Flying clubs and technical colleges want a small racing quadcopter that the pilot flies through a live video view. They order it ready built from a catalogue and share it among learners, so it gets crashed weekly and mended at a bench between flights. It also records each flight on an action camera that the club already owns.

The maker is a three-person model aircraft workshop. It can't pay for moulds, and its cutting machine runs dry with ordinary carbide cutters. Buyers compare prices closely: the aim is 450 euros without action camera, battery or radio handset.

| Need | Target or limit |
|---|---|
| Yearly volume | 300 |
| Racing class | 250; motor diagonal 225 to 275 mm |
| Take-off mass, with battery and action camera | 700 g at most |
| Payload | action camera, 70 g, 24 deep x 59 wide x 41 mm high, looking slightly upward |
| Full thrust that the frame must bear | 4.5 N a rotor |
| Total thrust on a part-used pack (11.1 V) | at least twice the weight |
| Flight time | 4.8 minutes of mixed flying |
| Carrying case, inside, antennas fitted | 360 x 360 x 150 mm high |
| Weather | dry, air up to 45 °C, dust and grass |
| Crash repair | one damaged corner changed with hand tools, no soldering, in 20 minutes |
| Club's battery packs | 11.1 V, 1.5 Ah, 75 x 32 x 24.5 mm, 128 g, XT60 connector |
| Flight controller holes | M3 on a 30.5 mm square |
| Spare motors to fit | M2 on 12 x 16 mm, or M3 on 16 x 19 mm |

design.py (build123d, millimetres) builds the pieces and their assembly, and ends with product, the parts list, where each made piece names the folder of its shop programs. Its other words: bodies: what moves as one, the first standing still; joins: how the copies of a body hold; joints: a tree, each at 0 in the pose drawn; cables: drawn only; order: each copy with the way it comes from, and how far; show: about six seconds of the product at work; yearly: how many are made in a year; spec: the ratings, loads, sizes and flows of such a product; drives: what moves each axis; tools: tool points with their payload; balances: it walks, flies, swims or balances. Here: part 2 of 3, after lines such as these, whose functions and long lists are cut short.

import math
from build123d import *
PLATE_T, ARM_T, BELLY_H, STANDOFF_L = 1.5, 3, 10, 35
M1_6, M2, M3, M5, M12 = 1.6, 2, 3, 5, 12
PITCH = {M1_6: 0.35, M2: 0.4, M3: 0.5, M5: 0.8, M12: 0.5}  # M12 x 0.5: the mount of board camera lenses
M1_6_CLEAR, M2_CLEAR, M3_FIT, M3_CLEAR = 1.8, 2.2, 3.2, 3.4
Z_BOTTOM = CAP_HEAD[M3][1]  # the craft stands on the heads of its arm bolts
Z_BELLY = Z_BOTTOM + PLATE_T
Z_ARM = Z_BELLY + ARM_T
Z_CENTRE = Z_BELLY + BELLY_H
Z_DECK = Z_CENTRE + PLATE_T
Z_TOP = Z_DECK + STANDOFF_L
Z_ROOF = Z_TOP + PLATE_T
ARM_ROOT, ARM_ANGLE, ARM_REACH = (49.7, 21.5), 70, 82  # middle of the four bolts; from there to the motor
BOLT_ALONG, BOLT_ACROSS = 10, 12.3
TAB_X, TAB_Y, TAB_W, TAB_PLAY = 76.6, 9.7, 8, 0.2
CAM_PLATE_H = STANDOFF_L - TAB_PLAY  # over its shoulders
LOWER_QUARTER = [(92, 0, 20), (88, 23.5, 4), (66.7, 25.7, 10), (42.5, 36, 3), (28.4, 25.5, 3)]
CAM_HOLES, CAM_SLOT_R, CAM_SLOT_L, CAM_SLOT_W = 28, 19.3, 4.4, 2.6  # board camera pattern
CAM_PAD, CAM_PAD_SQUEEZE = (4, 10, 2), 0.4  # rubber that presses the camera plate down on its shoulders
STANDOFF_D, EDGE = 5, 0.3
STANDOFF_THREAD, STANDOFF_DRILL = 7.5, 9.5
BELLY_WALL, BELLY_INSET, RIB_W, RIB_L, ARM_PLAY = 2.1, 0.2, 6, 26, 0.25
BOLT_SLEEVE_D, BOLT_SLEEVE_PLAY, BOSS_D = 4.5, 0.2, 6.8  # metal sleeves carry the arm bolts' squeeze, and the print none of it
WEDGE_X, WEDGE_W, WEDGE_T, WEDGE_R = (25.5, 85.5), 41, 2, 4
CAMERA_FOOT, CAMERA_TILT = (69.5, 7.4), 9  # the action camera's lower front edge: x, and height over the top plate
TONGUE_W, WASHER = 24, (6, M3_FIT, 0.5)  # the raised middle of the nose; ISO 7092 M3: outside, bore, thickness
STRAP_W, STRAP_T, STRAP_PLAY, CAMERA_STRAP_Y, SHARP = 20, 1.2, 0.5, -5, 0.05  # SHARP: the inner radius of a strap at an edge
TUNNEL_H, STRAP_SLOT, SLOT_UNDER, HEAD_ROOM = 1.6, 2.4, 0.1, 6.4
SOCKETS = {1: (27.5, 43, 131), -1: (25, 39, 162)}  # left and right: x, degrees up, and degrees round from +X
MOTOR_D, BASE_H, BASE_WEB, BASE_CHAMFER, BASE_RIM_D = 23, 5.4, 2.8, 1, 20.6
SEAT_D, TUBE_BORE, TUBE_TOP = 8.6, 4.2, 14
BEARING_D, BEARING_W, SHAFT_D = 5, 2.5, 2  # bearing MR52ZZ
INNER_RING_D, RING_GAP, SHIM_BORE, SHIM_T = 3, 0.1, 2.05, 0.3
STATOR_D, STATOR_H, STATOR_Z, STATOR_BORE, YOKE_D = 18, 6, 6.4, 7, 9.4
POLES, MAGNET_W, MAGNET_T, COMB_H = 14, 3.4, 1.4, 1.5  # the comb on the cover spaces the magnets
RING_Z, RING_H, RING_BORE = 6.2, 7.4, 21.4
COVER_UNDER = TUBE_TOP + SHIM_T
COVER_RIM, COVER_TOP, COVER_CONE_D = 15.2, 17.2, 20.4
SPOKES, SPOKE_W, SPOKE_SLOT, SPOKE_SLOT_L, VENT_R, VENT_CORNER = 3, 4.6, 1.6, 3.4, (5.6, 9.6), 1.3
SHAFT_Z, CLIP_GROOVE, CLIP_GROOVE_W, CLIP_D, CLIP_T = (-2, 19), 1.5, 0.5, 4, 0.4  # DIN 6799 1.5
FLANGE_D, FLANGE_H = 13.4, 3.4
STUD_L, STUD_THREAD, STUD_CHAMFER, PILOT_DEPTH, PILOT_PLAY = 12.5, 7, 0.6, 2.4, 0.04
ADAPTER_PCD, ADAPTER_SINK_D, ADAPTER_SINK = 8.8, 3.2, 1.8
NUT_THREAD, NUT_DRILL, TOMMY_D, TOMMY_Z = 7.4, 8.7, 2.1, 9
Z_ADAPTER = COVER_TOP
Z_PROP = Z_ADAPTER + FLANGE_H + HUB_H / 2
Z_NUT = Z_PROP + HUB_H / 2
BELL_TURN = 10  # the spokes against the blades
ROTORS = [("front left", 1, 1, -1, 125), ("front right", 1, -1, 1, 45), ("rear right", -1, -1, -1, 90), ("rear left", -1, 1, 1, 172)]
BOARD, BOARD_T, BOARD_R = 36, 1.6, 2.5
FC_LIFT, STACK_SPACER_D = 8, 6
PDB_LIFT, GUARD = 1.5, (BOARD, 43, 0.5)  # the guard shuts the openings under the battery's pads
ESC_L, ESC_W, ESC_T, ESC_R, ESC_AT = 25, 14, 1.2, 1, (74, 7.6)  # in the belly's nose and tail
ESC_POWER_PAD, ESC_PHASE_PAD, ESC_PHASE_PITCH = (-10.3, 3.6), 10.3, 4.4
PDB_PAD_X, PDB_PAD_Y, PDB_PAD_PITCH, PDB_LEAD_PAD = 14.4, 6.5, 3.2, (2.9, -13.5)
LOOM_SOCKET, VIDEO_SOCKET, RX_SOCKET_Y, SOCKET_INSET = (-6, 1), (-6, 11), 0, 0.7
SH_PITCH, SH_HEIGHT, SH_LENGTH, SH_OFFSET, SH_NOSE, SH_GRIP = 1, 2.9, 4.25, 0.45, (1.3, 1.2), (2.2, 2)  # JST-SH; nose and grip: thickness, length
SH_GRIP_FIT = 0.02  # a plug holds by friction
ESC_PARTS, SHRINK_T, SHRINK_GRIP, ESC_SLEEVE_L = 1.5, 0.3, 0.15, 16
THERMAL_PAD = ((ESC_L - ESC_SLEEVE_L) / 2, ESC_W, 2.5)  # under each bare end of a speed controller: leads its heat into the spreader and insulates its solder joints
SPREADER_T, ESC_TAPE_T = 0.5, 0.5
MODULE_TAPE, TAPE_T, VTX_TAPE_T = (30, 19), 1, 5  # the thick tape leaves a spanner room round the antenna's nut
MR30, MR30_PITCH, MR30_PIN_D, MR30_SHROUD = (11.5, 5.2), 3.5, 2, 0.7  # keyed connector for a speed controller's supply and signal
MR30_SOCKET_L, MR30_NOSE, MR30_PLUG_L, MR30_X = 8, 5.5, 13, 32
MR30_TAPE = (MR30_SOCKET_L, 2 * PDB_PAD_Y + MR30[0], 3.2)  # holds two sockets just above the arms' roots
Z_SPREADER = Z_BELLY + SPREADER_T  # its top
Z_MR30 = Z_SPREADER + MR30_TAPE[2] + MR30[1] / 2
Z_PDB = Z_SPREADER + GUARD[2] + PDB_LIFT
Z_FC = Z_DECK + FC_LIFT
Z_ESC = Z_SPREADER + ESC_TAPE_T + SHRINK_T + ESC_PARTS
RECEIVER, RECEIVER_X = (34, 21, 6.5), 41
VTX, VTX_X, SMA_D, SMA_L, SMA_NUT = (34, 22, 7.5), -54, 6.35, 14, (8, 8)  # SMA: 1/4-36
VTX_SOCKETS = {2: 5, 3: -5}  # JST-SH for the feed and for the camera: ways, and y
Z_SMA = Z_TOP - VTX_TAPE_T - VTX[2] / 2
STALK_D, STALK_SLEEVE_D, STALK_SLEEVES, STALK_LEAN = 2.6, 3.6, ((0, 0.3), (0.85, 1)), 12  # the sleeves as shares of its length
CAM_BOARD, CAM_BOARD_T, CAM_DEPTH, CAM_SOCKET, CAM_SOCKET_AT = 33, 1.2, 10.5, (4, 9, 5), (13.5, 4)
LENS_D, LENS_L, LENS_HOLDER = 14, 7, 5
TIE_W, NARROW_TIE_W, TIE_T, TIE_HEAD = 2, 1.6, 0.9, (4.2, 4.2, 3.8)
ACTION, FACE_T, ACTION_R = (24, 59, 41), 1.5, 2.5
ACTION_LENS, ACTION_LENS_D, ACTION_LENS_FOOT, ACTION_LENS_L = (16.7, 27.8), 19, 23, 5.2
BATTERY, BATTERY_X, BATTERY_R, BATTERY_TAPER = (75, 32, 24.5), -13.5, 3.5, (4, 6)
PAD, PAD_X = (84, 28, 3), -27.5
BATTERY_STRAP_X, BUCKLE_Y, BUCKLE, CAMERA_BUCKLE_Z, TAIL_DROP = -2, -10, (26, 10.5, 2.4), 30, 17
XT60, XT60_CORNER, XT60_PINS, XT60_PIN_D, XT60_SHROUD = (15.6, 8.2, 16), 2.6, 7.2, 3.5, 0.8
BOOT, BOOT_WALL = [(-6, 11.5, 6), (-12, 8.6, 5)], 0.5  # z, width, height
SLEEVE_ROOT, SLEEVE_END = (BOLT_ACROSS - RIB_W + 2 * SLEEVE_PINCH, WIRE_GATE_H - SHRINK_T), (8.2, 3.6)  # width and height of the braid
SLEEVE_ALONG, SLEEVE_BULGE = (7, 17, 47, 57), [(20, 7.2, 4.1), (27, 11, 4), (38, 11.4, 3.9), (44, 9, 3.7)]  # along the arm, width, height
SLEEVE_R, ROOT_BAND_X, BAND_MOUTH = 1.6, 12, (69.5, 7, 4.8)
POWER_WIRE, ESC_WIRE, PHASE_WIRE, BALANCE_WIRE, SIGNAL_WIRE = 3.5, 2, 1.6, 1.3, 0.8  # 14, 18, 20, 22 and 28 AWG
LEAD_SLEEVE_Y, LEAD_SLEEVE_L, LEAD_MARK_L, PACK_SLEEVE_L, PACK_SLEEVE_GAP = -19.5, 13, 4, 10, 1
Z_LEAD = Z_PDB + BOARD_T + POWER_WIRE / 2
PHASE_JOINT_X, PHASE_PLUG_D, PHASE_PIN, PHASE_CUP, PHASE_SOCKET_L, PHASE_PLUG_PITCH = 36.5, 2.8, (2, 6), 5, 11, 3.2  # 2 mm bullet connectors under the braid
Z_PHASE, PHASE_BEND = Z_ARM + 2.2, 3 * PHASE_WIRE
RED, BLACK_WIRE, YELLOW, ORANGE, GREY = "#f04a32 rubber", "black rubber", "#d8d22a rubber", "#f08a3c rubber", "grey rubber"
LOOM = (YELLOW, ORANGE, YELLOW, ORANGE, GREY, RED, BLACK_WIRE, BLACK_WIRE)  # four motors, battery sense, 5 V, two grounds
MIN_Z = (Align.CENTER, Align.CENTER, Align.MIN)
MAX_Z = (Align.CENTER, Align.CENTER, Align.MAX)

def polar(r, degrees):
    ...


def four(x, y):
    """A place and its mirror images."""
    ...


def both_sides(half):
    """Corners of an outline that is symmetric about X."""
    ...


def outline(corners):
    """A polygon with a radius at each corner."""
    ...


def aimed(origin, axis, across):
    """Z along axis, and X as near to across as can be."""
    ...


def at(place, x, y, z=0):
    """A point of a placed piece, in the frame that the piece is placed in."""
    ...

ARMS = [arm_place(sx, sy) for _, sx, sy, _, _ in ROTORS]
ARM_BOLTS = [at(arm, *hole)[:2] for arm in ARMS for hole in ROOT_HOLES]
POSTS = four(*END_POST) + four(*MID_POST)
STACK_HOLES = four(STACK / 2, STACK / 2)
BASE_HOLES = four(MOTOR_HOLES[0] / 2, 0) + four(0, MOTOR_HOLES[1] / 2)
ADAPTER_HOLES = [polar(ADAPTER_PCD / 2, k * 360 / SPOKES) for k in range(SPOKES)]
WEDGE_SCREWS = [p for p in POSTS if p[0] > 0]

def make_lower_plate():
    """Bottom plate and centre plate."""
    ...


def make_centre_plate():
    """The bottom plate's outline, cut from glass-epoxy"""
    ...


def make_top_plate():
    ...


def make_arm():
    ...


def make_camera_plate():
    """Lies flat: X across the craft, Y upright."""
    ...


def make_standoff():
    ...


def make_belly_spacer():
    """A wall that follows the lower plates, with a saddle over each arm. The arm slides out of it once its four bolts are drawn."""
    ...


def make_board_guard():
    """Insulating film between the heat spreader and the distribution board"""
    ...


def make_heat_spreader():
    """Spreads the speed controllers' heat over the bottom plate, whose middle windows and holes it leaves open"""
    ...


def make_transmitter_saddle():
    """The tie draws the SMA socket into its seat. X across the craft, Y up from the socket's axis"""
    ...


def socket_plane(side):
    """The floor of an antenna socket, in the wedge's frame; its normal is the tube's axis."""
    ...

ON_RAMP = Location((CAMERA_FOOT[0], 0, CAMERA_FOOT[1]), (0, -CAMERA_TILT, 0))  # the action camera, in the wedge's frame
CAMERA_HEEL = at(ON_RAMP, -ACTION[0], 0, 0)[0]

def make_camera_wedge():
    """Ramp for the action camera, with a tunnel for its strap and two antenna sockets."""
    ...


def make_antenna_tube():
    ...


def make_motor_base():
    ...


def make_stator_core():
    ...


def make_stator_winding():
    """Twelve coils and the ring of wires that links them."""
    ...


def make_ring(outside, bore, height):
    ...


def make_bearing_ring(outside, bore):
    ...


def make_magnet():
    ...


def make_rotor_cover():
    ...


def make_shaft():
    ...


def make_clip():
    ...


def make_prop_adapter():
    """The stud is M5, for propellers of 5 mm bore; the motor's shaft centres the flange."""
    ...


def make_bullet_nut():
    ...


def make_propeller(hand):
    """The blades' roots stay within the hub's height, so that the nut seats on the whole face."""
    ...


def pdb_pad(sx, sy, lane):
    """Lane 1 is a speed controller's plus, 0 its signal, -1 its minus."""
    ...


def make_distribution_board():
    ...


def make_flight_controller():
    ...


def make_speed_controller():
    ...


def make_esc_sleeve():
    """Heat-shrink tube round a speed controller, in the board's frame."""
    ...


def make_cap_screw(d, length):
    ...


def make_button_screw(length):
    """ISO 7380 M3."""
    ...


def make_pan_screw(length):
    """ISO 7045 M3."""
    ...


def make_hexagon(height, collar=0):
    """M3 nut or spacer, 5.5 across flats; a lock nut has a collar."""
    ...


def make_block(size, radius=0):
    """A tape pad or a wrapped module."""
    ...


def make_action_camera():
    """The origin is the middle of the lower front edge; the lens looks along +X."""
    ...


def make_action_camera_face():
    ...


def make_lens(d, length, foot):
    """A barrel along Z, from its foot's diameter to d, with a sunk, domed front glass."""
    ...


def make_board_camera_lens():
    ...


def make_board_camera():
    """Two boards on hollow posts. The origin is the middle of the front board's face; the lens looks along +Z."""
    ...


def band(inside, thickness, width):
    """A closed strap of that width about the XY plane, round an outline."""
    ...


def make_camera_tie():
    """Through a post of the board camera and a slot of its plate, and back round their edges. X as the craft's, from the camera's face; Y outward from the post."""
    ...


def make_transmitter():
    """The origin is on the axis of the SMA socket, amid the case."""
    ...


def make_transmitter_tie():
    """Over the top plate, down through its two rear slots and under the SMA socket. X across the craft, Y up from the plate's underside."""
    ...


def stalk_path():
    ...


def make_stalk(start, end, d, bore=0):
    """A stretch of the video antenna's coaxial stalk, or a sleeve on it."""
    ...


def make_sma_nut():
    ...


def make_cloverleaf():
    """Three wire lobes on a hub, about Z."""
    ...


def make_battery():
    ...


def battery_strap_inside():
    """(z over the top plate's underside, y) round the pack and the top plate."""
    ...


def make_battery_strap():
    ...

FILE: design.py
def make_strap_tail():
    """The hook end: from the buckle back over the pack and down the left side."""
    _, (shoulder, plate, _), (top, pack, _) = battery_strap_inside()[:3]
    with BuildPart() as tail:
        with BuildSketch():
            add(outline([(y, z, r) for z, y, r in both_sides([(-TAIL_DROP - 1, plate, SHARP), (shoulder, plate, SHARP), (top, pack, BATTERY_R)])]))
            inner = offset(amount=STRAP_T)
            offset(amount=STRAP_T)
            add(inner, mode=Mode.SUBTRACT)
            with Locations((BUCKLE_Y + BUCKLE[1] / 2, -TAIL_DROP)):
                Rectangle(2 * plate, 2 * top, align=(Align.MIN, Align.MIN), mode=Mode.INTERSECT)
        extrude(amount=STRAP_W / 2, both=True)
    return tail.part


def make_buckle():
    length, width, thick = BUCKLE
    with BuildPart() as buckle:
        with BuildSketch():
            RectangleRounded(length, width, 3.5)
            RectangleRounded(length - 2 * thick - 0.6, width - 2 * thick, 1, mode=Mode.SUBTRACT)
        extrude(amount=thick)
        fillet(buckle.edges().group_by(Axis.Z)[-1], 0.9)
    return buckle.part


def make_camera_strap():
    """X as the craft's, Y up from the top plate."""
    corner = lambda x, z: at(ON_RAMP, x, 0, z)[::2]
    depth, _, height = ACTION
    return band([(*corner(0, height), SHARP), (*corner(-depth, height), SHARP), (*corner(-depth, 0), SHARP), (CAMERA_HEEL, TUNNEL_H, SHARP),
                 (CAMERA_FOOT[0], TUNNEL_H, SHARP), (*CAMERA_FOOT, SHARP)], STRAP_T, STRAP_W)


def xt60_section(less=0):
    """The chamfered side, toward +X, is minus."""
    w, h = XT60[0] / 2 - less, XT60[1] / 2 - less
    return outline(both_sides([(w, h - XT60_CORNER + less / 2, 0.4), (w - XT60_CORNER + less / 2, h, 0.4), (-w, h, 0.6)]))


def make_xt60_socket():
    """The battery's half; its leads enter at z = 0."""
    with BuildPart() as plug:
        extrude(xt60_section(), XT60[2] / 2, dir=(0, 0, 1))
        extrude(xt60_section(XT60_SHROUD + 0.1), XT60[2], dir=(0, 0, 1))
        with Locations(*[(*p, XT60[2]) for p in four(XT60_PINS / 2, 0)]):
            Hole(XT60_PIN_D / 2, XT60[2] / 2 - 1)
    return plug.part


def make_xt60_plug():
    """The craft's half: a shroud round two 3.5 mm pins."""
    with BuildPart() as plug:
        extrude(xt60_section(), XT60[2], dir=(0, 0, 1))
        extrude(xt60_section(XT60_SHROUD).moved(Location((0, 0, XT60[2]))), XT60[2] / 2, dir=(0, 0, -1), mode=Mode.SUBTRACT)
        with Locations(*four(XT60_PINS / 2, 0)):
            Cylinder(XT60_PIN_D / 2, XT60[2] - 1, align=MIN_Z)
    return plug.part


def make_plug_boot():
    """Heat-shrink over the plug's solder cups and the first of its leads."""
    with BuildPart() as boot:
        for grow, mode in ((BOOT_WALL, Mode.ADD), (0, Mode.SUBTRACT)):
            for z, w, h in ((XT60[2] / 2, *XT60[:2]), (0, *XT60[:2]), *BOOT):
                with BuildSketch(Plane.XY.offset(z)):
                    RectangleRounded(w + 2 * grow, h + 2 * grow, (0.6 if z >= 0 else 2) + grow)
            loft(ruled=True, mode=mode)
    return boot.part


def make_lead_sleeve():
    """Heat-shrink round both battery leads where they pass the belly's wall."""
    with BuildPart() as sleeve:
        with BuildSketch():
            SlotCenterToCenter(POWER_WIRE, POWER_WIRE + 2 * SHRINK_T)
            SlotCenterToCenter(POWER_WIRE, POWER_WIRE, mode=Mode.SUBTRACT)
        extrude(amount=LEAD_SLEEVE_L)
    return sleeve.part


def make_lead_tie():
    """Round the leads' sleeve. It is wider than the gate, and so takes a pull off the solder joints"""
    d = POWER_WIRE + 2 * SHRINK_T
    with BuildPart() as tie:
        with BuildSketch():
            SlotCenterToCenter(POWER_WIRE, d + 2 * TIE_T)
            SlotCenterToCenter(POWER_WIRE, d, mode=Mode.SUBTRACT)
        extrude(amount=TIE_W / 2, both=True)
        with Locations(((POWER_WIRE + d + TIE_HEAD[0]) / 2 + 0.1, 0)):
            Box(*TIE_HEAD)
    return tie.part


def mr30_section(less=0):
    """The square side, toward +X, is plus."""
    w, h = MR30[0] / 2 - less, MR30[1] / 2 - less
    return outline(both_sides([(w, h, 0.6), (-w, h, h - 0.2)]))


def make_mr30_socket():
    """The distribution board's half; its shoulder is at z = 0."""
    with BuildPart() as socket:
        extrude(mr30_section(), MR30_SOCKET_L, dir=(0, 0, -1))
        extrude(mr30_section(MR30_SHROUD + 0.1), MR30_NOSE, dir=(0, 0, 1))
        with GridLocations(MR30_PITCH, 0, 3, 1):
            Cylinder(MR30_PIN_D / 2, MR30_NOSE, align=MIN_Z, mode=Mode.SUBTRACT)
    return socket.part


def make_mr30_plug():
    """The speed controller's half: a shroud round three 2 mm pins; its mouth is at z = 0."""
    with BuildPart() as plug:
        extrude(mr30_section(), MR30_PLUG_L, dir=(0, 0, 1))
        extrude(mr30_section(MR30_SHROUD), MR30_NOSE, dir=(0, 0, 1), mode=Mode.SUBTRACT)
        with Locations((0, 0, MR30_NOSE)), GridLocations(MR30_PITCH, 0, 3, 1):
            Cylinder(MR30_PIN_D / 2, MR30_NOSE - 1, align=MAX_Z)
    return plug.part


def make_phase_socket():
    """The speed controller's half of a bullet connector, in its heat-shrink; its mouth is at z = 0."""
    with BuildPart() as socket:
        Cylinder(PHASE_PLUG_D / 2, PHASE_SOCKET_L, align=MAX_Z)
        Cylinder(PHASE_PIN[0] / 2, PHASE_PIN[1] + 0.5, align=MAX_Z, mode=Mode.SUBTRACT)
    return socket.part


def make_phase_plug():
    """The motor's half: a solder cup and a sprung pin."""
    with BuildPart() as plug:
        Cylinder(PHASE_PIN[0] / 2, PHASE_PIN[1], align=MAX_Z)
        chamfer(plug.edges().group_by(Axis.Z)[0], EDGE)
        Cylinder(PHASE_PLUG_D / 2, PHASE_CUP, align=MIN_Z)
    return plug.part


def make_balance_plug():
    """JST-XH, four ways; its leads enter at z = 0."""
    with BuildPart() as plug:
        Box(12.3, 4.1, 7.6, align=MIN_Z)
        Box(13.3, 4.9, 1, align=MIN_Z)
        with Locations((3.1, 2.4, 0), (-3.1, 2.4, 0)):
            Box(0.9, 0.9, 6, align=MIN_Z)
        with Locations((0, 0, 7.6)), GridLocations(2.5, 0, 4, 1):
            Box(1, 1, 4, align=MAX_Z, mode=Mode.SUBTRACT)
    return plug.part


def make_signal_plug(ways):
    """JST-SH. The socket's mouth is at z = 0, and the wires leave along +Z."""
    with BuildPart() as plug:
        Box((ways + 0.4) * SH_PITCH, *SH_NOSE, align=MAX_Z)
        Box((ways + 2) * SH_PITCH, *SH_GRIP, align=MIN_Z)
        with Locations((0, 0, SH_GRIP[1])), GridLocations(SH_PITCH, 0, ways, 1):
            Box(0.7, SIGNAL_WIRE, 0.5, align=MAX_Z, mode=Mode.SUBTRACT)
    return plug.part


def signal_mouth(ways):
    """The opening of a JST-SH socket."""
    return (ways + 0.4) * SH_PITCH - SH_GRIP_FIT, SH_NOSE[0] - SH_GRIP_FIT, SH_NOSE[1]


def make_camera_socket():
    """Three ways; it stands on z = 0."""
    with BuildPart() as socket:
        add(make_block(CAM_SOCKET, 0.3))
        with Locations(Location((0, 0, CAM_SOCKET[2]), 90)):
            Box(*signal_mouth(3), align=MAX_Z, mode=Mode.SUBTRACT)
    return socket.part


def make_signal_socket(ways):
    """JST-SH, upright; its mouth is at z = 0."""
    with BuildPart() as socket:
        Box((ways + 2) * SH_PITCH, SH_HEIGHT, SH_LENGTH, align=MAX_Z)
        Box(*signal_mouth(ways), align=MAX_Z, mode=Mode.SUBTRACT)
    return socket.part


def make_sleeve(runs, grow):
    """A thin tube round the motor wires, in the arm's frame. Each run is a loft through rows of x, width and height; grow is added to them all round."""
    with BuildPart() as sleeve:
        for more, mode in ((grow, Mode.ADD), (grow - SHRINK_T, Mode.SUBTRACT)):
            for rows in runs:
                for x, width, height in rows:
                    with BuildSketch(Plane.YZ.offset(x)), Locations((0, SHRINK_T + height / 2)):
                        RectangleRounded(width + 2 * more, height + 2 * more, SLEEVE_R + more)
                loft(mode=mode)
    return sleeve.part


def make_arm_sleeve():
    a, b, c, d = SLEEVE_ALONG
    return make_sleeve([[(a, *SLEEVE_ROOT), (b, *SLEEVE_ROOT)], [(b, *SLEEVE_ROOT), *SLEEVE_BULGE, (c, *SLEEVE_END)], [(c, *SLEEVE_END), (d, *SLEEVE_END)]], 0)


def make_motor_band():
    c, d = SLEEVE_ALONG[2:]
    return make_sleeve([[(c, *SLEEVE_END), (d, *SLEEVE_END)], [(d, *SLEEVE_END), BAND_MOUTH]], SHRINK_T)


def make_root_band():
    return make_sleeve([[(ROOT_BAND_X, *SLEEVE_ROOT), (SLEEVE_ALONG[1], *SLEEVE_ROOT)]], SHRINK_T)


# ================================================================ places
def up(z):
    return Location((0, 0, z))


FLIP = Rot(180, 0, 0)
MOTORS = [arm * Location((ARM_REACH, 0, Z_ARM)) for arm in ARMS]
SPINS = [Location(motor.position, angle) for motor, (*_, angle) in zip(MOTORS, ROTORS)]
BELLS = [spin * Rot(0, 0, BELL_TURN) for spin in SPINS]
ESCS = [Location((sx * ESC_AT[0], sy * ESC_AT[1], Z_ESC), 90 - 90 * sx) for _, sx, sy, _, _ in ROTORS]
MR30S = [aimed((sx * MR30_X, sy * PDB_PAD_Y, Z_MR30), (sx, 0, 0), (0, sx, 0)) for _, sx, sy, _, _ in ROTORS]
TURNED_BOLTS = sorted(ARM_BOLTS, key=lambda p: (p[0] > 0, abs(p[1])))[:2]  # the two inner rear bolts go in from above
BANDED_ARMS = (1, 3, 4)
UPRIGHT_BOLTS = [p for p in ARM_BOLTS if p not in TURNED_BOLTS]
ACTION_AT = up(Z_ROOF) * ON_RAMP
Z_CAM = Z_DECK + CAM_PLATE_H / 2
CAM_AT = aimed((TAB_X - PLATE_T / 2, 0, Z_CAM), (1, 0, 0), (0, 1, 0))
CAM_SOCKET_PLACES = [CAM_AT * Location((s * CAM_SOCKET_AT[0], s * CAM_SOCKET_AT[1], -CAM_DEPTH)) * FLIP for s in (-1, 1)]  # video, menu
CAM_PLUG_AT = CAM_SOCKET_PLACES[0] * Location((0, 0, CAM_SOCKET[2]), 90)
VTX_AT = Location((VTX_X, 0, Z_SMA))
VTX_FEED_AT, VTX_CAMERA_AT = (aimed((VTX_X + VTX[0] / 2, y, Z_SMA), (1, 0, 0), (0, 1, 0)) for y in VTX_SOCKETS.values())
STALK_AT = Location((VTX_X - VTX[0] / 2 - SMA_L - SMA_NUT[1] / 2, 0, Z_SMA), (STALK_LEAN, 0, 0))
LEAF_AT = STALK_AT * Plane(stalk_path() @ 1, z_dir=stalk_path() % 1).location
Z_BATTERY = Z_ROOF + PAD[2]
BATTERY_STRAP_AT = aimed((BATTERY_STRAP_X, 0, Z_TOP), (1, 0, 0), (0, 1, 0))
SOCKET_XT60_AT = aimed((11.5, -34.5, 89.3), (-0.47, -0.63, -0.61), (0.47, -0.77, 0.44))
PACK_SLEEVES = {s: aimed(at(SOCKET_XT60_AT, -s * XT60_PINS / 2, 0, 0), (0.52, 0.74, 0.42), (1, 0, 0)) * up(PACK_SLEEVE_GAP) for s in (1, -1)}
PLUG_XT60_AT = aimed((-17, -58, 42.5), (-0.55, -0.25, 0.8), (-0.8, 0.25, -0.5))
BALANCE_AT = aimed((42, -44, 75.5), (0.25, -0.9, -0.35), (0.95, 0.3, 0))
LOOM_LOW_AT, VIDEO_PLUG_AT = (aimed((x - SH_OFFSET, y, Z_PDB + BOARD_T + SH_LENGTH), (0, 0, 1), (0, 1, 0)) for x, y in (LOOM_SOCKET, VIDEO_SOCKET))
LOOM_HIGH_AT, RX_PLUG_AT = (aimed((s * (BOARD / 2 - SOCKET_INSET), y, Z_FC + BOARD_T + SH_HEIGHT / 2), (s, 0, 0), (0, 1, 0)) for s, y in ((-1, 0), (1, RX_SOCKET_Y)))
LEAD_SLEEVE_AT = Location((0, LEAD_SLEEVE_Y, Z_LEAD), (90, 0, 0))
LEAD_TIE_AT = Location((0, BELLY_INSET + BELLY_WALL + TIE_HEAD[2] / 2 - LOWER_QUARTER[-1][1], Z_LEAD), (90, 0, 0))
LEAD_MARK = (2, -37, 10.5), (0.02, -0.96, 0.28)
LANES = (1, 0, -1)
PHASE_JOINTS = [arm * Location((PHASE_JOINT_X, lane * PHASE_PLUG_PITCH, Z_PHASE), (0, 90, 0)) for arm in ARMS for lane in LANES]

if __name__ == "__main__":
    lower_plate, arm, standoff, tube = make_lower_plate(), make_arm(), make_standoff(), make_antenna_tube()
    base, core, winding, cover, ring, magnet = make_motor_base(), make_stator_core(), make_stator_winding(), make_rotor_cover(), make_ring(MOTOR_D, RING_BORE, RING_H), make_magnet()
    shaft, clip, adapter, bullet = make_shaft(), make_clip(), make_prop_adapter(), make_bullet_nut()
    outer_ring, inner_ring, shim = make_bearing_ring(BEARING_D, INNER_RING_D + RING_GAP), make_bearing_ring(INNER_RING_D, SHAFT_D), make_ring(INNER_RING_D, SHIM_BORE, SHIM_T)
    prop_cw, prop_ccw, left_adapter, left_bullet = make_propeller(-1), make_propeller(1), make_prop_adapter(), make_bullet_nut()
    arm_bolt, turned_bolt, lock_nut, plain_nut = make_cap_screw(M3, 18), make_button_screw(16), make_hexagon(2.4, 1.6), make_hexagon(2.4)
    post_screw, wedge_screw, motor_screw, adapter_screw = make_button_screw(6), make_button_screw(10), make_cap_screw(M2, 5), make_cap_screw(M1_6, 4)
    bolt_sleeve, washer = make_ring(BOLT_SLEEVE_D, M3_FIT, BELLY_H - ARM_T), make_ring(*WASHER)
    stack_screw, board_screw, stack_nut = make_pan_screw(14), make_pan_screw(8), make_hexagon(2.4)
    fc_spacer, pdb_spacer = make_hexagon(FC_LIFT), make_ring(STACK_SPACER_D, M3_FIT, PDB_LIFT)
    esc, esc_sleeve, esc_tape, thermal_pad = make_speed_controller(), make_esc_sleeve(), make_block((ESC_SLEEVE_L, ESC_W, ESC_TAPE_T)), make_block(THERMAL_PAD)
    sleeve, motor_band, root_band = make_arm_sleeve(), make_motor_band(), make_root_band()
    camera_tie, camera_socket, buckle = make_camera_tie(), make_camera_socket(), make_buckle()
    loom_plug, phase_socket, phase_plug = make_signal_plug(len(LOOM)), make_phase_socket(), make_phase_plug()
    feed_plug, camera_plug, mr30_socket, mr30_plug = make_signal_plug(2), make_signal_plug(3), make_mr30_socket(), make_mr30_plug()
    pack_sleeve = make_ring(POWER_WIRE + 2 * SHRINK_T, POWER_WIRE, PACK_SLEEVE_L)
    assembly = Compound(children=[
        up(Z_BOTTOM) * lower_plate,  # Bottom plate-1
        up(Z_CENTRE) * make_centre_plate(),  # Centre plate-1
        up(Z_TOP) * make_top_plate(),  # Top plate-1
        *[a * up(Z_BELLY) * arm for a in ARMS],  # Arm
        up(Z_BELLY) * make_belly_spacer(),  # Belly spacer-1
        *[Location((*p, Z_ARM)) * bolt_sleeve for p in ARM_BOLTS],  # Bolt sleeve
        *[Location((*p, Z_DECK)) * standoff for p in POSTS],  # Standoff
        CAM_AT * make_camera_plate(),  # Camera plate-1
        Location((TAB_X + (CAM_PAD[0] - PLATE_T) / 2, 0, Z_TOP - CAM_PAD[2])) * make_block(CAM_PAD),  # Camera pad-1
        up(Z_ROOF) * make_camera_wedge(),  # Camera wedge-1
        *[up(Z_ROOF) * socket_plane(side).location * tube for side in SOCKETS],  # Antenna tube
        *[Location((*p, Z_BOTTOM)) * FLIP * arm_bolt for p in UPRIGHT_BOLTS],  # Arm bolt
        *[Location((*p, Z_DECK)) * lock_nut for p in UPRIGHT_BOLTS],  # Lock nut
        *[Location((*p, Z_DECK)) * turned_bolt for p in TURNED_BOLTS],  # Inner rear bolt, nylon patch
        *[Location((*p, Z_BOTTOM)) * FLIP * plain_nut for p in TURNED_BOLTS],  # Plain nut
        *[Location((*p, Z_CENTRE)) * FLIP * post_screw for p in POSTS],  # Standoff screw, thread lock
        *[Location((*p, Z_ROOF)) * post_screw for p in POSTS if p not in WEDGE_SCREWS],  # Standoff screw, thread lock
        *[Location((*p, Z_ROOF + WEDGE_T)) * washer for p in WEDGE_SCREWS],  # Wedge washer
        *[Location((*p, Z_ROOF + WEDGE_T + WASHER[2])) * wedge_screw for p in WEDGE_SCREWS],  # Wedge screw, nylon patch
        *[m * base for m in MOTORS],  # Motor base
        *[m * up(STATOR_Z) * core for m in MOTORS],  # Motor stator
        *[m * up(STATOR_Z) * winding for m in MOTORS],  # Motor winding
        *[m * up(z) * outer_ring for m in MOTORS for z in (0, TUBE_TOP - BEARING_W)],  # Bearing outer ring
        *[m * up(z) * inner_ring for m in MOTORS for z in (0, TUBE_TOP - BEARING_W)],  # Bearing inner ring
        *[m * up(z) * shim for m in MOTORS for z in (-SHIM_T, TUBE_TOP)],  # Shim
        *[m * Location((*p, -ARM_T)) * FLIP * motor_screw for m in MOTORS for p in BASE_HOLES],  # Motor screw, thread lock
        *[b * cover for b in BELLS],  # Rotor cover
        *[b * up(RING_Z) * ring for b in BELLS],  # Rotor ring
        *[b * Location((0, 0, STATOR_Z), k * 360 / POLES) * magnet for b in BELLS for k in range(POLES)],  # Magnet
        *[b * shaft for b in BELLS],  # Shaft
        *[m * up(-SHIM_T - CLIP_T) * clip for m in MOTORS],  # E-clip
        *[b * up(Z_ADAPTER) * left_adapter for b, r in zip(BELLS, ROTORS) if r[3] < 0],  # Prop adapter left-hand
        *[b * up(Z_ADAPTER) * adapter for b, r in zip(BELLS, ROTORS) if r[3] > 0],  # Prop adapter right-hand
        *[b * Location((*p, Z_ADAPTER + FLANGE_H - ADAPTER_SINK)) * adapter_screw for b in BELLS for p in ADAPTER_HOLES],  # Adapter screw, thread lock
        *[s * up(Z_PROP) * prop_cw for s, r in zip(SPINS, ROTORS) if r[3] < 0],  # Propeller CW
        *[s * up(Z_PROP) * prop_ccw for s, r in zip(SPINS, ROTORS) if r[3] > 0],  # Propeller CCW
        *[s * up(Z_NUT) * left_bullet for s, r in zip(SPINS, ROTORS) if r[3] < 0],  # Bullet nut left-hand
        *[s * up(Z_NUT) * bullet for s, r in zip(SPINS, ROTORS) if r[3] > 0],  # Bullet nut right-hand
        *[j * phase_socket for j in PHASE_JOINTS],  # Phase socket
        *[j * phase_plug for j in PHASE_JOINTS],  # Phase plug
        *[a * up(Z_ARM) * sleeve for a in ARMS],  # Arm sleeve
        *[a * up(Z_ARM) * motor_band for a in ARMS],  # Motor band
        *[ARMS[k - 1] * up(Z_ARM) * root_band for k in BANDED_ARMS],  # Root band
        up(Z_PDB) * make_distribution_board(),  # Distribution board-1
        up(Z_BELLY) * make_heat_spreader(),  # Heat spreader-1
        up(Z_SPREADER) * make_board_guard(),  # Board guard-1

        *[Location((*p, Z_PDB - PDB_LIFT)) * pdb_spacer for p in STACK_HOLES],  # Board spacer
        *[Location((*p, Z_BOTTOM)) * FLIP * board_screw for p in STACK_HOLES],  # Board screw
        *[Location((*p, Z_PDB + BOARD_T)) * stack_nut for p in STACK_HOLES],  # Board nut
        *[e * esc for e in ESCS],  # Speed controller
        *[e * esc_sleeve for e in ESCS],  # Controller sleeve
        *[e * up(Z_SPREADER - Z_ESC) * esc_tape for e in ESCS],  # Controller tape
        *[e * Location((*p, Z_SPREADER - Z_ESC)) * thermal_pad for e in ESCS for p in four((ESC_L - THERMAL_PAD[0]) / 2, 0)],  # Thermal pad
        *[Location((*p, Z_SPREADER)) * make_block(MR30_TAPE) for p in four(MR30_X - MR30_SOCKET_L / 2, 0)],  # Socket tape
        *[j * mr30_socket for j in MR30S],  # Controller socket
        *[j * mr30_plug for j in MR30S],  # Controller plug
        up(Z_FC) * make_flight_controller(),  # Flight controller-1
        *[Location((*p, Z_DECK)) * fc_spacer for p in STACK_HOLES],  # Stack spacer
        *[Location((*p, Z_CENTRE)) * FLIP * stack_screw for p in STACK_HOLES],  # Stack screw
        *[Location((*p, Z_FC + BOARD_T)) * stack_nut for p in STACK_HOLES],  # Board nut
        LOOM_LOW_AT * make_signal_socket(len(LOOM)),  # Loom socket-1
        VIDEO_PLUG_AT * make_signal_socket(2),  # Video feed socket-1
        *[place * loom_plug for place in (LOOM_LOW_AT, LOOM_HIGH_AT)],  # Loom plug
        *[place * feed_plug for place in (VIDEO_PLUG_AT, VTX_FEED_AT)],  # Video feed plug
        *[place * camera_plug for place in (CAM_PLUG_AT, VTX_CAMERA_AT)],  # Camera plug
        RX_PLUG_AT * make_signal_plug(3),  # Receiver plug-1
        Location((RECEIVER_X, 0, Z_DECK)) * make_block((*MODULE_TAPE, TAPE_T)),  # Receiver tape-1
        Location((RECEIVER_X, 0, Z_DECK + TAPE_T)) * make_block(RECEIVER, 1),  # Receiver-1
        CAM_AT * make_board_camera(),  # Board camera-1
        CAM_AT * up(LENS_HOLDER) * make_board_camera_lens(),  # Board camera lens-1
        CAM_SOCKET_PLACES[0] * camera_socket,  # Camera video socket-1
        CAM_SOCKET_PLACES[1] * camera_socket,  # Camera menu socket-1
        *[Location((TAB_X - PLATE_T / 2, y, Z_CAM + z), (0 if y > 0 else 180, 0, 0)) * camera_tie for y, z in four(CAM_HOLES / 2, CAM_HOLES / 2)],  # Camera tie
        Location((VTX_X, 0, Z_TOP - VTX_TAPE_T)) * make_block((*MODULE_TAPE, VTX_TAPE_T)),  # Transmitter tape-1
        VTX_AT * make_transmitter(),  # Video transmitter-1
        aimed((-TAB_X, 0, Z_SMA), (1, 0, 0), (0, 1, 0)) * make_transmitter_saddle(),  # Transmitter saddle-1
        aimed((-TAB_X, 0, Z_TOP), (1, 0, 0), (0, 1, 0)) * make_transmitter_tie(),  # Transmitter tie-1
        STALK_AT * make_sma_nut(),  # Antenna nut-1
        STALK_AT * make_stalk(0, 1, STALK_D),  # Antenna stalk-1
        STALK_AT * make_stalk(*STALK_SLEEVES[0], STALK_SLEEVE_D, STALK_D),  # Antenna foot sleeve-1
        STALK_AT * make_stalk(*STALK_SLEEVES[1], STALK_SLEEVE_D, STALK_D),  # Antenna head sleeve-1
        LEAF_AT * make_cloverleaf(),  # Antenna cloverleaf-1
        ACTION_AT * make_action_camera(),  # Action camera-1
        ACTION_AT * make_action_camera_face(),  # Action camera face-1
        ACTION_AT * Location((0, *ACTION_LENS), (0, 90, 0)) * make_lens(ACTION_LENS_D, ACTION_LENS_L, ACTION_LENS_FOOT),  # Action camera lens-1
        Location((0, CAMERA_STRAP_Y, Z_ROOF), (90, 0, 0)) * make_camera_strap(),  # Camera strap-1
        ACTION_AT * aimed((-ACTION[0] - STRAP_T, CAMERA_STRAP_Y, CAMERA_BUCKLE_Z), (-1, 0, 0), (0, 1, 0)) * buckle,  # Camera buckle-1
        Location((PAD_X, 0, Z_ROOF)) * make_block(PAD),  # Battery pad-1
        Location((BATTERY_X, 0, Z_BATTERY)) * make_battery(),  # Battery-1
        BATTERY_STRAP_AT * make_battery_strap(),  # Battery strap-1
        BATTERY_STRAP_AT * make_strap_tail(),  # Battery strap tail-1
        Location((BATTERY_STRAP_X, BUCKLE_Y, Z_BATTERY + BATTERY[2] + STRAP_T)) * buckle,  # Battery buckle-1
        SOCKET_XT60_AT * make_xt60_socket(),  # Battery socket-1
        *[place * pack_sleeve for place in PACK_SLEEVES.values()],  # Battery lead sleeve
        BALANCE_AT * make_balance_plug(),  # Balance plug-1
        PLUG_XT60_AT * make_xt60_plug(),  # Power plug-1
        PLUG_XT60_AT * make_plug_boot(),  # Plug boot-1
        aimed(*LEAD_MARK, (1, 0, 0)) * up(-LEAD_MARK_L / 2) * make_ring(POWER_WIRE + 2 * SHRINK_T, POWER_WIRE, LEAD_MARK_L),  # Lead marker-1
        LEAD_SLEEVE_AT * make_lead_sleeve(),  # Lead sleeve-1
        LEAD_TIE_AT * make_lead_tie(),  # Lead tie-1
    ])

# ================================================================ product
FRAME = {"material": "phenolic laminate", "finish": "#1d1d20 plastic"}
SHRINK = "HDPE"  # heat-shrink tube is cross-linked polyolefin, good to 125 C
GOLD, BLACK = "#d9901f anodised aluminium", "#141416 anodised aluminium"
MOTOR = "brushless outrunner motor 1806, 2280 rpm/V, 11.1 V 89 W, balanced"
FPV_CAMERA, ACTION_CAMERA = "FPV board camera 600 TVL 12 V 1 W", "action camera 1080p 59 x 41 x 24 with its own cell"
ANTENNA, LIPO = "cloverleaf antenna 5.8 GHz with SMA plug", "LiPo battery 3S 11.1 V 1.5 Ah 35C"
BATTERY_STRAP, CAMERA_STRAP = "red hook-and-loop strap 20 x 200 with buckle", "black hook-and-loop strap 20 x 200 with buckle"


def bought(name, finish, material, grams, **more):
    return {"bought": name, "finish": finish, "material": material, "grams": grams, **more}


def thread(male, d, z0, z1):
    return {"male": male, "d": d, "pitch": PITCH[d], "from": [0, 0, z0], "to": [0, 0, z1]}


def sma_thread(male, x0, x1):
    return {"male": male, "d": SMA_D, "pitch": round(25.4 / 36, 3), "from": [x0, 0, 0], "to": [x1, 0, 0]}


def motor_part(finish, material, grams, **more):
    return bought(MOTOR, finish, material, grams, **more)


def tapped(d, places, z0, z1):
    return [{**thread(False, d, z0, z1), "from": [round(x, 3), round(y, 3), z0], "to": [round(x, 3), round(y, 3), z1]} for x, y in places]


STUD, NUT = [thread(True, M5, FLANGE_H + STUD_L - STUD_THREAD, FLANGE_H + STUD_L)], [thread(False, M5, 0, NUT_THREAD)]
PIECES = {
    "Bottom plate": {"folder": "lower_plate", **FRAME},
    "Centre plate": {"folder": "centre_plate", "material": "FR4", "finish": FRAME["finish"]},  # plain glass-epoxy sheet without copper: phenolic would break at full thrust
    "Top plate": {"folder": "top_plate", **FRAME},
    "Arm": {"folder": "arm", **FRAME},
    "Camera plate": {"folder": "camera_plate", **FRAME},
    "Belly spacer": {"folder": "belly_spacer", "material": "ASA", "finish": "#f5424f plastic"},
    "Camera wedge": {"folder": "camera_wedge", "material": "PETG", "finish": "#ff5a32 plastic"},
    "Transmitter saddle": {"folder": "transmitter_saddle", "material": "ASA", "finish": "black plastic"},
    "Board guard": {"folder": "board_guard", "material": "PC V0", "finish": "black plastic"},
    "Heat spreader": {"folder": "heat_spreader", "material": "aluminium 5052-H32", "finish": "#1d1d20 anodised aluminium"},
    "Antenna tube": {"folder": "antenna_tube", "material": "ASA", "finish": "white plastic"},
    "Distribution board": {"folder": "distribution_board", "material": "FR4", "finish": "black plastic"},
    "Speed controller": {"folder": "speed_controller", "material": "FR4", "finish": "black plastic"},
    "Flight controller": {"folder": "flight_controller", "material": "FR4", "finish": "black plastic"},
    "Arm bolt": {"bought": "ISO4762 M3x18", "finish": "blackened steel"},
    "Lock nut": {"bought": "ISO10511 M3"},
    "Inner rear bolt, nylon patch": {"bought": "ISO7380 M3x16", "finish": "blackened steel"},  # bought with a dry locking patch: liquid thread lock would crack the belly's ASA
    "Plain nut": {"bought": "ISO4032 M3"},
    "Standoff screw, thread lock": {"bought": "ISO7380 M3x6", "finish": "blackened steel"},
    "Wedge screw, nylon patch": {"bought": "ISO7380 M3x10"},  # bought with a dry locking patch: liquid thread lock would crack the wedge's PETG
    "Motor screw, thread lock": {"bought": "ISO4762 M2x5", "finish": "blackened steel"},
    "Adapter screw, thread lock": {"bought": "ISO4762 M1.6x4", "finish": "blackened steel"},
    "Wedge washer": bought("washer ISO 7092 M3", "stainless steel", "stainless steel 304", 0.08),
    "Bolt sleeve": bought("anodised aluminium spacer 3.2 x 4.5 x 7", BLACK, "aluminium 6061-T6", 0.15),  # its bolt is tightened to 0.8 N m: 1.3 kN, and 170 MPa in the sleeve
    "Standoff": bought("round standoff M3 x 35, 5 across, tapped at both ends", "#c81e4a anodised aluminium", "aluminium 6061-T6", 1.5,
                       threads=[thread(False, M3, 0, STANDOFF_THREAD), thread(False, M3, STANDOFF_L, STANDOFF_L - STANDOFF_THREAD)]),
    "Motor base": motor_part(GOLD, "aluminium 6061-T6", 3.4, threads=tapped(M2, BASE_HOLES, 0, BASE_WEB)),
    "Motor stator": motor_part("steel", "electrical steel M270-35A", 5),
    "Motor winding": motor_part("copper", "copper", 3),
    "Rotor cover": motor_part(GOLD, "aluminium 6061-T6", 1.8, threads=tapped(M1_6, ADAPTER_HOLES, COVER_TOP, COVER_UNDER)),
    "Rotor ring": motor_part("blackened steel", "mild steel S235", 3.2),
    "Magnet": motor_part("nickel", "neodymium", 0.21),
    "Shaft": motor_part("stainless steel", "stainless steel 420", 0.5),
    "Bearing outer ring": motor_part("steel", "bearing steel 100Cr6", 0.14),  # with the balls, cage and shields
    "Bearing inner ring": motor_part("steel", "bearing steel 100Cr6", 0.06),
    "Shim": motor_part("brass", "brass C260", 0.01),
    "E-clip": motor_part("blackened steel", "spring steel", 0.02),
    "Prop adapter right-hand": bought("bolt-on propeller adapter for 1806 motors, M5 right-hand", BLACK, "aluminium 6061-T6", 1.8, threads=STUD),
    "Prop adapter left-hand": bought("bolt-on propeller adapter for 1806 motors, M5 left-hand", BLACK, "aluminium 6061-T6", 1.8, threads=STUD),
    "Bullet nut right-hand": bought("propeller cap nut M5 right-hand", BLACK, "aluminium 6061-T6", 1.2, threads=NUT),
    "Bullet nut left-hand": bought("propeller cap nut M5 left-hand", BLACK, "aluminium 6061-T6", 1.2, threads=NUT),
    "Propeller CW": bought("propeller 5 x 3 inch, clockwise, 5 mm bore", "#e4e6e2 plastic", "PA6", 2.4),
    "Propeller CCW": bought("propeller 5 x 3 inch, anticlockwise, 5 mm bore", "#e4e6e2 plastic", "PA6", 2.4),
    "Controller socket": bought("MR30 socket, 3 ways, 15 A", "#f7d733 plastic", "PA6", 1),
    "Controller plug": bought("MR30 plug, 3 ways, 15 A", "#f7d733 plastic", "PA6", 1),
    "Phase socket": bought("bullet connector socket 2 mm 20 A, gold-plated, in heat-shrink", "black plastic", "brass C360", 0.25),
    "Phase plug": bought("bullet connector plug 2 mm 20 A, gold-plated, in heat-shrink", "black plastic", "brass C360", 0.2),
    "Arm sleeve": bought("braided cable sleeve 6 mm", "#19191b plastic", "PET", 0.3, flexible=True),
    "Motor band": bought("heat-shrink tube 8 mm", "#f2ee2a plastic", SHRINK, 0.15, flexible=True),
    "Root band": bought("heat-shrink tube 8 mm, short", "#f2ee2a plastic", SHRINK, 0.05, flexible=True),
    "Board spacer": bought("nylon spacer 3.2 x 6 x 1.5", "black plastic", "PA6", 0.04),
    "Board screw": bought("nylon pan head screw M3x8", "black plastic", "PA6", 0.12, threads=[thread(True, M3, 0, -8)]),
    "Board nut": bought("nylon nut M3", "black plastic", "PA6", 0.05, threads=[thread(False, M3, 0, 2.4)]),
    "Stack spacer": bought("nylon hexagon spacer M3x8, tapped through", "black plastic", "PA6", 0.17, threads=[thread(False, M3, 0, FC_LIFT)]),
    "Stack screw": bought("nylon pan head screw M3x14", "black plastic", "PA6", 0.16, threads=[thread(True, M3, 0, -14)]),
    "Loom socket": bought("JST-SH socket BM08B-SRSS-TB", "#e9e2c8 plastic", "PA6", 0.2),
    "Video feed socket": bought("JST-SH socket BM02B-SRSS-TB", "#e9e2c8 plastic", "PA6", 0.08),
    "Loom plug": bought("JST-SH plug, 8 ways", "white plastic", "PA6", 0.1),
    "Video feed plug": bought("JST-SH plug, 2 ways", "white plastic", "PA6", 0.04),
    "Camera plug": bought("JST-SH plug, 3 ways", "white plastic", "PA6", 0.05),
    "Receiver plug": bought("JST-SH plug, 3 ways", "white plastic", "PA6", 0.05),
    "Controller sleeve": bought("heat-shrink tube 13 mm", "black plastic", "PVC", 0.2, flexible=True),
    "Controller tape": bought("double-sided foam tape 0.5 mm, 16 x 14", "dark grey plastic", "foam", 0.05),
    "Thermal pad": bought("self-adhesive insulating thermal pad 3 W/mK, Shore 00 40, 14 x 4.5 x 2.5", "grey rubber", "silicone", 0.46),
    "Socket tape": bought("double-sided foam tape 3.2 mm, 8 x 24.5", "dark grey plastic", "foam", 0.1),
    "Receiver tape": bought("double-sided foam tape 1 mm, 30 x 19", "dark grey plastic", "foam", 0.15),
    "Transmitter tape": bought("double-sided foam tape 5 mm, 30 x 19", "dark grey plastic", "foam", 0.5),
    "Camera pad": bought("self-adhesive rubber strip 10 x 4 x 2", "black rubber", "rubber EPDM", 0.1),
    "Receiver": bought("radio receiver 2.4 GHz, PPM, 5 V 0.3 W, two antennas", "#2a2a2c plastic", "ABS", 6),
    "Board camera": bought(FPV_CAMERA, "#23261f plastic", "FR4", 10, threads=[thread(False, M12, 0, LENS_HOLDER)]),
    "Board camera lens": bought("camera lens M12, 2.8 mm", "black plastic", "ABS", 4, threads=[thread(True, M12, 0, 1 - LENS_HOLDER)]),
    "Camera video socket": bought(FPV_CAMERA, "#e9dfa0 plastic", "PA6", 0.2),
    "Camera menu socket": bought(FPV_CAMERA, "#e9dfa0 plastic", "PA6", 0.2),
    "Camera tie": bought("cable tie 2 x 80", "#1559d6 plastic", "PA6", 0.15, flexible=True),
    "Transmitter tie": bought("cable tie 1.6 x 71", "#1559d6 plastic", "PA6", 0.15, flexible=True),
    "Video transmitter": bought("video transmitter 5.8 GHz 600 mW, 12 V 3 W, SMA socket", "#8d9094 plastic", "FR4", 11,
                                threads=[sma_thread(True, -VTX[0] / 2 - SMA_L + 6, -VTX[0] / 2 - SMA_L)]),
    "Antenna nut": bought(ANTENNA, "brass", "brass C360", 3, threads=[sma_thread(False, SMA_NUT[1] / 2, SMA_NUT[1])]),
    "Antenna stalk": bought(ANTENNA, "#d9b58c plastic", "copper", 3),
    "Antenna foot sleeve": bought(ANTENNA, "black plastic", SHRINK, 0.1),
    "Antenna head sleeve": bought(ANTENNA, "black plastic", SHRINK, 0.1),
    "Antenna cloverleaf": bought(ANTENNA, "copper", "copper", 2.2),
    "Action camera": bought(ACTION_CAMERA, "#333436 plastic", "ABS", 56),
    "Action camera face": bought(ACTION_CAMERA, "#b9b79b plastic", "ABS", 4),
    "Action camera lens": bought(ACTION_CAMERA, "#202022 plastic", "ABS", 6),
    "Camera strap": bought(CAMERA_STRAP, "#3a3a3c fabric", "fabric", 2, flexible=True),
    "Camera buckle": bought(CAMERA_STRAP, "black plastic", "acetal (POM)", 0.6),
    "Battery pad": bought("self-adhesive hook-and-loop pair 84 x 28", "#2c2c2e fabric", "fabric", 2),
    "Battery": bought(LIPO, "#fb3556 plastic", "PVC", 128),  # three lithium-polymer pouch cells; only the wrap is PVC
    "Battery socket": bought("XT60 socket 60 A", "#f7e733 plastic", "PA6", 3.5),
    "Balance plug": bought("JST-XH plug, 4 ways", "white plastic", "PA6", 0.5),
    "Battery strap": bought(BATTERY_STRAP, "#e62a47 fabric", "fabric", 2, flexible=True),
    "Battery strap tail": bought(BATTERY_STRAP, "#2c2c2e fabric", "fabric", 1, flexible=True),
    "Battery buckle": bought(BATTERY_STRAP, "black plastic", "acetal (POM)", 0.6),
    "Power plug": bought("XT60 plug 60 A", "#f7d733 plastic", "PA6", 3.5),
    "Plug boot": bought("heat-shrink tube 16 mm", "#3f5fb5 plastic", SHRINK, 0.4, flexible=True),
    "Battery lead sleeve": bought("heat-shrink tube 5 mm", "black plastic", SHRINK, 0.05, flexible=True),
    "Lead marker": bought("heat-shrink tube 4 mm", "#f2ee2a plastic", SHRINK, 0.02, flexible=True),
    "Lead sleeve": bought("heat-shrink tube 10 mm", "#f0603c plastic", SHRINK, 0.1, flexible=True),
    "Lead tie": bought("cable tie 2 x 80", "#1559d6 plastic", "PA6", 0.1, flexible=True),
}

UP, DOWN = [0, 0, 1], [0, 0, -1]
NUMBERS = range(1, len(ROTORS) + 1)
PROPS = ["Propeller CW-1", "Propeller CCW-1", "Propeller CW-2", "Propeller CCW-2"]
ADAPTERS, NUTS = ([f"{piece} {hand}-hand-{n}" for n in (1, 2) for hand in ("left", "right")] for piece in ("Prop adapter", "Bullet nut"))


def copies(piece, first, last=None):
    return [f"{piece}-{n}" for n in range(first, (last or first) + 1)]


def of_motor(piece, k, each=1):
    """The copies of a piece that belong to motor k."""
    return copies(piece, (k - 1) * each + 1, k * each)


def put(names, way=None, travel=20, **more):
    return {"put": names, **({"from": way, "travel": travel} if way else {}), **more}


def along_arm(k, way):
    return list(Vector(at(ARMS[k - 1], way, 0)) - ARMS[k - 1].position)


def rotor_body(k):
    return [*(f"{p}-{k}" for p in ("Rotor cover", "Rotor ring", "Shaft", "E-clip")), ADAPTERS[k - 1], NUTS[k - 1], PROPS[k - 1],
            *of_motor("Magnet", k, POLES), *of_motor("Adapter screw, thread lock", k, SPOKES), *of_motor("Bearing inner ring", k, 2), *of_motor("Shim", k, 2)]


def wiring_joins(k):
    return [[f"Controller tape-{k}", "Heat spreader-1", "glue"], [f"Controller sleeve-{k}", f"Controller tape-{k}", "glue"],  # the tape's own adhesive
            *[[pad, "Heat spreader-1", "glue"] for pad in of_motor("Thermal pad", k, 2)],  # the pad's own adhesive
            [f"Controller sleeve-{k}", f"Speed controller-{k}", "clamp"],  # shrunk on by heat
            [f"Controller plug-{k}", f"Controller socket-{k}", "press"],  # sprung pins that pull out by hand
            *[[plug, socket, "press"] for plug, socket in zip(of_motor("Phase plug", k, len(LANES)), of_motor("Phase socket", k, len(LANES)))],  # a sprung pin that pulls out by hand
            [f"Arm sleeve-{k}", "Belly spacer-1", "clamp"],  # the braid is pinched in the gate and threaded on its wires
            [f"Motor band-{k}", f"Arm sleeve-{k}", "crimp"]]  # shrunk on by heat


def motor_steps(k):
    parts = (("Motor base", 1), ("Motor stator", 1), ("Motor winding", 1), ("Rotor cover", 1), ("Rotor ring", 1), ("Magnet", POLES), ("Shaft", 1),
             ("Bearing outer ring", 2), ("Bearing inner ring", 2), ("Shim", 2), ("E-clip", 1))
    return [
        {"group": f"arm {k}", "steps": [put([f"Arm-{k}"]), put([copy for piece, each in parts for copy in of_motor(piece, k, each)], UP),
                                        put(of_motor("Motor screw, thread lock", k, 4), DOWN), put([ADAPTERS[k - 1]], UP), put(of_motor("Adapter screw, thread lock", k, SPOKES), UP)]},
        {"group": f"controller {k}", "steps": [put([f"Speed controller-{k}"]), put([f"Controller sleeve-{k}"], [1, 0, 0], 30)]}]


ORDER = [
    *[step for k in NUMBERS for step in motor_steps(k)],
    {"group": "distribution", "steps": [put(["Distribution board-1"]), put(["Loom socket-1", "Video feed socket-1"], UP)]},
    {"group": "deck", "steps": [put(["Centre plate-1"]), put(copies("Standoff", 1, 8), UP), put(copies("Standoff screw, thread lock", 1, 8), DOWN),
                                put(copies("Stack spacer", 1, 4), UP), put(copies("Stack screw", 1, 4), DOWN)]},
    {"group": "nose", "steps": [put(["Camera plate-1"]), put(["Board camera-1", "Camera video socket-1", "Camera menu socket-1"], [-1, 0, 0], 30),
                                put(["Board camera lens-1"], [1, 0, 0]), put(copies("Camera tie", 1, 4), in_place="tied"), put(["Camera plug-1"], [-1, 0, 0])]},
    {"group": "roof", "steps": [put(["Top plate-1"]), put(["Transmitter tape-1", "Camera pad-1", "Transmitter saddle-1"], DOWN), put(["Video transmitter-1"], DOWN),
                                put(["Transmitter tie-1"], in_place="tied")]},
    {"group": "camera mount", "steps": [put(["Camera wedge-1"]), put(["Camera strap-1"], in_place="threaded"), put(["Camera buckle-1"], [-1, 0, 0])]},  # the buckle comes sewn to its strap
    put(["Bottom plate-1"]), put(copies("Board screw", 1, 4), DOWN), put(["Heat spreader-1"], UP), put(["Board guard-1"], UP), put(copies("Board spacer", 1, 4), UP),
    put(["@distribution"], UP), put(copies("Board nut", 1, 4), UP), put(["Loom plug-1", "Video feed plug-1"], UP),
    put(copies("Arm bolt", 1, 14), DOWN, 25), *[put([f"@arm {k}"], UP) for k in NUMBERS],
    put(copies("Controller tape", 1, 4), UP), put(copies("Thermal pad", 1, 8), UP), *[put([f"@controller {k}"], UP) for k in NUMBERS],
    put(copies("Socket tape", 1, 2), UP), put(copies("Controller socket", 1, 4), UP),  # every lead is soldered to its board and to its connector on the bench, and only plugged here
    *[put([f"Controller plug-{k}"], path=[[r[1] * (MR30_NOSE + 1), 0, 0], [0, 0, 20]]) for k, r in zip(NUMBERS, ROTORS)],
    *[put([socket], UP) for socket in copies("Phase socket", 1, len(PHASE_JOINTS))],
    *[put([plug], along_arm(k, 1), 10) for k in NUMBERS for plug in of_motor("Phase plug", k, len(LANES))],
    put(copies("Arm sleeve", 1, 4), in_place="threaded"), put(copies("Motor band", 1, 4) + copies("Root band", 1, 3), in_place="threaded"),
    put(["Belly spacer-1"], UP, 60), put(copies("Bolt sleeve", 1, len(ARM_BOLTS)), UP),  # the bolts centre the sleeves while their glue sets
    put(["Lead sleeve-1", "Lead marker-1"], in_place="threaded"), put(["Lead tie-1"], in_place="tied"),
    put(["Power plug-1"], UP), put(["Plug boot-1"], in_place="threaded"), put(["@deck"], UP, 50), put(copies("Lock nut", 1, 14), UP, 40),
    put(copies("Inner rear bolt, nylon patch", 1, 2), UP, 40), put(copies("Plain nut", 1, 2), DOWN),
    put(["Flight controller-1"], UP, 30), put(copies("Board nut", 5, 8), UP, 30),
    put(["Loom plug-2"], path=[[-4, 0, 0], [0, 0, 30]]), put(["Receiver plug-1"], path=[[4, 0, 0], [0, 0, 30]]),  # into sockets that are parts of the flight controller's circuit and no pieces
    put(["Receiver tape-1"], UP, 40), put(["Receiver-1"], UP, 40),
    put(["@nose"], UP, 40), put(["@roof"], UP), put(copies("Standoff screw, thread lock", 9, 12), UP), put(["@camera mount"], UP),
    put(copies("Wedge washer", 1, 4), UP), put(copies("Wedge screw, nylon patch", 1, 4), UP),
    put(["Video feed plug-2"], path=[[2, 0, 0], [0, 40, 0]]), put(["Camera plug-2"], path=[[2, 0, 0], [0, -40, 0]]),
    *[put([f"Antenna tube-{n}"], list(socket_plane(side).z_dir)) for n, side in enumerate(SOCKETS, 1)],
    put([f"Antenna {p}-1" for p in ("nut", "stalk", "foot sleeve", "head sleeve", "cloverleaf")], [-1, 0, 0]),
    put(["Action camera-1", "Action camera face-1", "Action camera lens-1"], [0, 1, 0], 60),
    put(["Battery pad-1"], UP, 80), put(["Battery-1"], UP, 80), put(["Battery socket-1"], UP, 40), put(["Balance plug-1"], [0, -1, 0], 40),  # both plugs come on the pack's leads
    put(copies("Battery lead sleeve", 1, 2), in_place="threaded"),
    put(["Battery strap-1", "Battery strap tail-1"], in_place="wound"), put(["Battery buckle-1"], UP),  # the buckle comes sewn to its strap
    put(PROPS, UP), put(NUTS, UP)]


def cable(d, finish, *stations):
    """stations: (point, direction), all on the frame."""
    return {"d": d, "finish": finish, "through": [["frame", [round(v, 2) for v in p], [round(v, 3) for v in Vector(way).normalized()]] for p, way in stations]}


def along(place, x, y, z, way=1):
    """A station on a plug or socket, heading along its axis."""
    return at(place, x, y, z), tuple(way * Plane(place).z_dir)


def rotor_cables(sx, sy, esc, joint):
    """Supply and signal from the distribution board through their connector to a speed controller, and the three phases from there and from the motor to theirs."""
    found, outward, aft = [], (sx, 0, 0), (-1, 0, 0)
    for lane, d, finish in ((1, ESC_WIRE, RED), (-1, ESC_WIRE, BLACK_WIRE), (0, SIGNAL_WIRE, "white rubber")):
        pad = at(esc, ESC_POWER_PAD[0], lane * ESC_POWER_PAD[1], ESC_T + d / 2)
        past_boss = sx * (ESC_AT[0] - ESC_L / 2 - BOSS_D), at(joint, lane * MR30_PITCH, 0)[1], pad[2]
        found += [cable(d, finish, ((*pdb_pad(sx, sy, lane), Z_PDB + BOARD_T + d / 2), outward), along(joint, lane * MR30_PITCH, 0, -MR30_SOCKET_L)),
                  cable(d, finish, along(joint, lane * MR30_PITCH, 0, MR30_PLUG_L), (past_boss, outward), (pad, outward))]
    pitch, x_pad, z_pad = PHASE_WIRE + 0.05, ESC_AT[0] + ESC_PHASE_PAD, Z_ESC + ESC_T
    x_turn, y_turn, z_turn = at(ARMS[0], -BOLT_ALONG / 2, -PHASE_BEND - pitch, z_pad + PHASE_BEND)  # the phases turn round the inner bolt's boss
    out, high = (*polar(1, ARM_ANGLE), 0), Z_ARM + BASE_WEB + 1
    for lane in LANES:
        on_arm = lambda x, z=Z_PHASE, pitch=pitch: (at(ARMS[0], x, lane * pitch, z), out)
        y_pad, r = ESC_AT[1] - lane * ESC_PHASE_PITCH, PHASE_BEND + (lane + 1) * pitch
        turn = [((x_turn + polar(r, angle)[0], y_turn + polar(r, angle)[1], z_turn), (*polar(1, angle - 90), 0)) for angle in (270, 215)]
        inner = [((x_pad, y_pad, z_pad), UP), ((x_pad - PHASE_BEND, y_pad, z_turn), aft), *turn, on_arm(-BOLT_ALONG / 2, z_turn),
                 on_arm(SLEEVE_ALONG[0] - 1), on_arm(SLEEVE_ALONG[1]), on_arm(PHASE_JOINT_X - PHASE_SOCKET_L, pitch=PHASE_PLUG_PITCH)]
        outer = [on_arm(PHASE_JOINT_X + PHASE_CUP, pitch=PHASE_PLUG_PITCH), on_arm(SLEEVE_ALONG[2] + 2), on_arm(SLEEVE_ALONG[3]), on_arm(BAND_MOUTH[0], high), on_arm(ARM_REACH - 6.2, high + 0.2)]
        found += [cable(PHASE_WIRE, BLACK_WIRE, *[((sx * p[0], sy * p[1], p[2]), (s * sx * w[0], s * sy * w[1], w[2])) for p, w in way[::s]]) for way, s in ((inner, 1), (outer, -1))]
    return found


def power_cables():
    found = []
    for s, finish in ((1, RED), (-1, BLACK_WIRE)):
        (x, y, z), way = LEAD_MARK
        found.append(cable(POWER_WIRE, finish, ((s * PDB_LEAD_PAD[0], PDB_LEAD_PAD[1], Z_LEAD), (-0.39 * s, -1, 0)),
                           *[along(LEAD_SLEEVE_AT, s * POWER_WIRE / 2, 0, end) for end in (0, LEAD_SLEEVE_L)], ((s * x, y, z), way),
                           along(PLUG_XT60_AT, -s * 2, 0, BOOT[-1][0]), along(PLUG_XT60_AT, -s * 3, 0, 0)))
        found.append(cable(POWER_WIRE, finish, ((21, 8 - 2.5 * s, Z_BATTERY + BATTERY[2] - 2), (0.4, -0.45, 0.8)), ((23.5 - s, -7, 93 - 1.8 * s), (-0.1, -0.9, 0.4)),
                           *[along(PACK_SLEEVES[s], 0, 0, end, -1) for end in (PACK_SLEEVE_L, -PACK_SLEEVE_GAP)]))
    for k, finish in enumerate((RED, RED, RED, BLACK_WIRE)):
        lane = k - 1.5
        found.append(cable(BALANCE_WIRE, finish, ((BATTERY_X + BATTERY[0] / 2, -4 + lane * 1.6, Z_BATTERY + 11), (0.75, -0.6, 0.3)),
                           ((35 + lane * 1.4, -24, 76 + lane * 0.3), (0.35, -0.9, 0.25)), along(BALANCE_AT, lane * 2.5, 0, 0)))
    return found
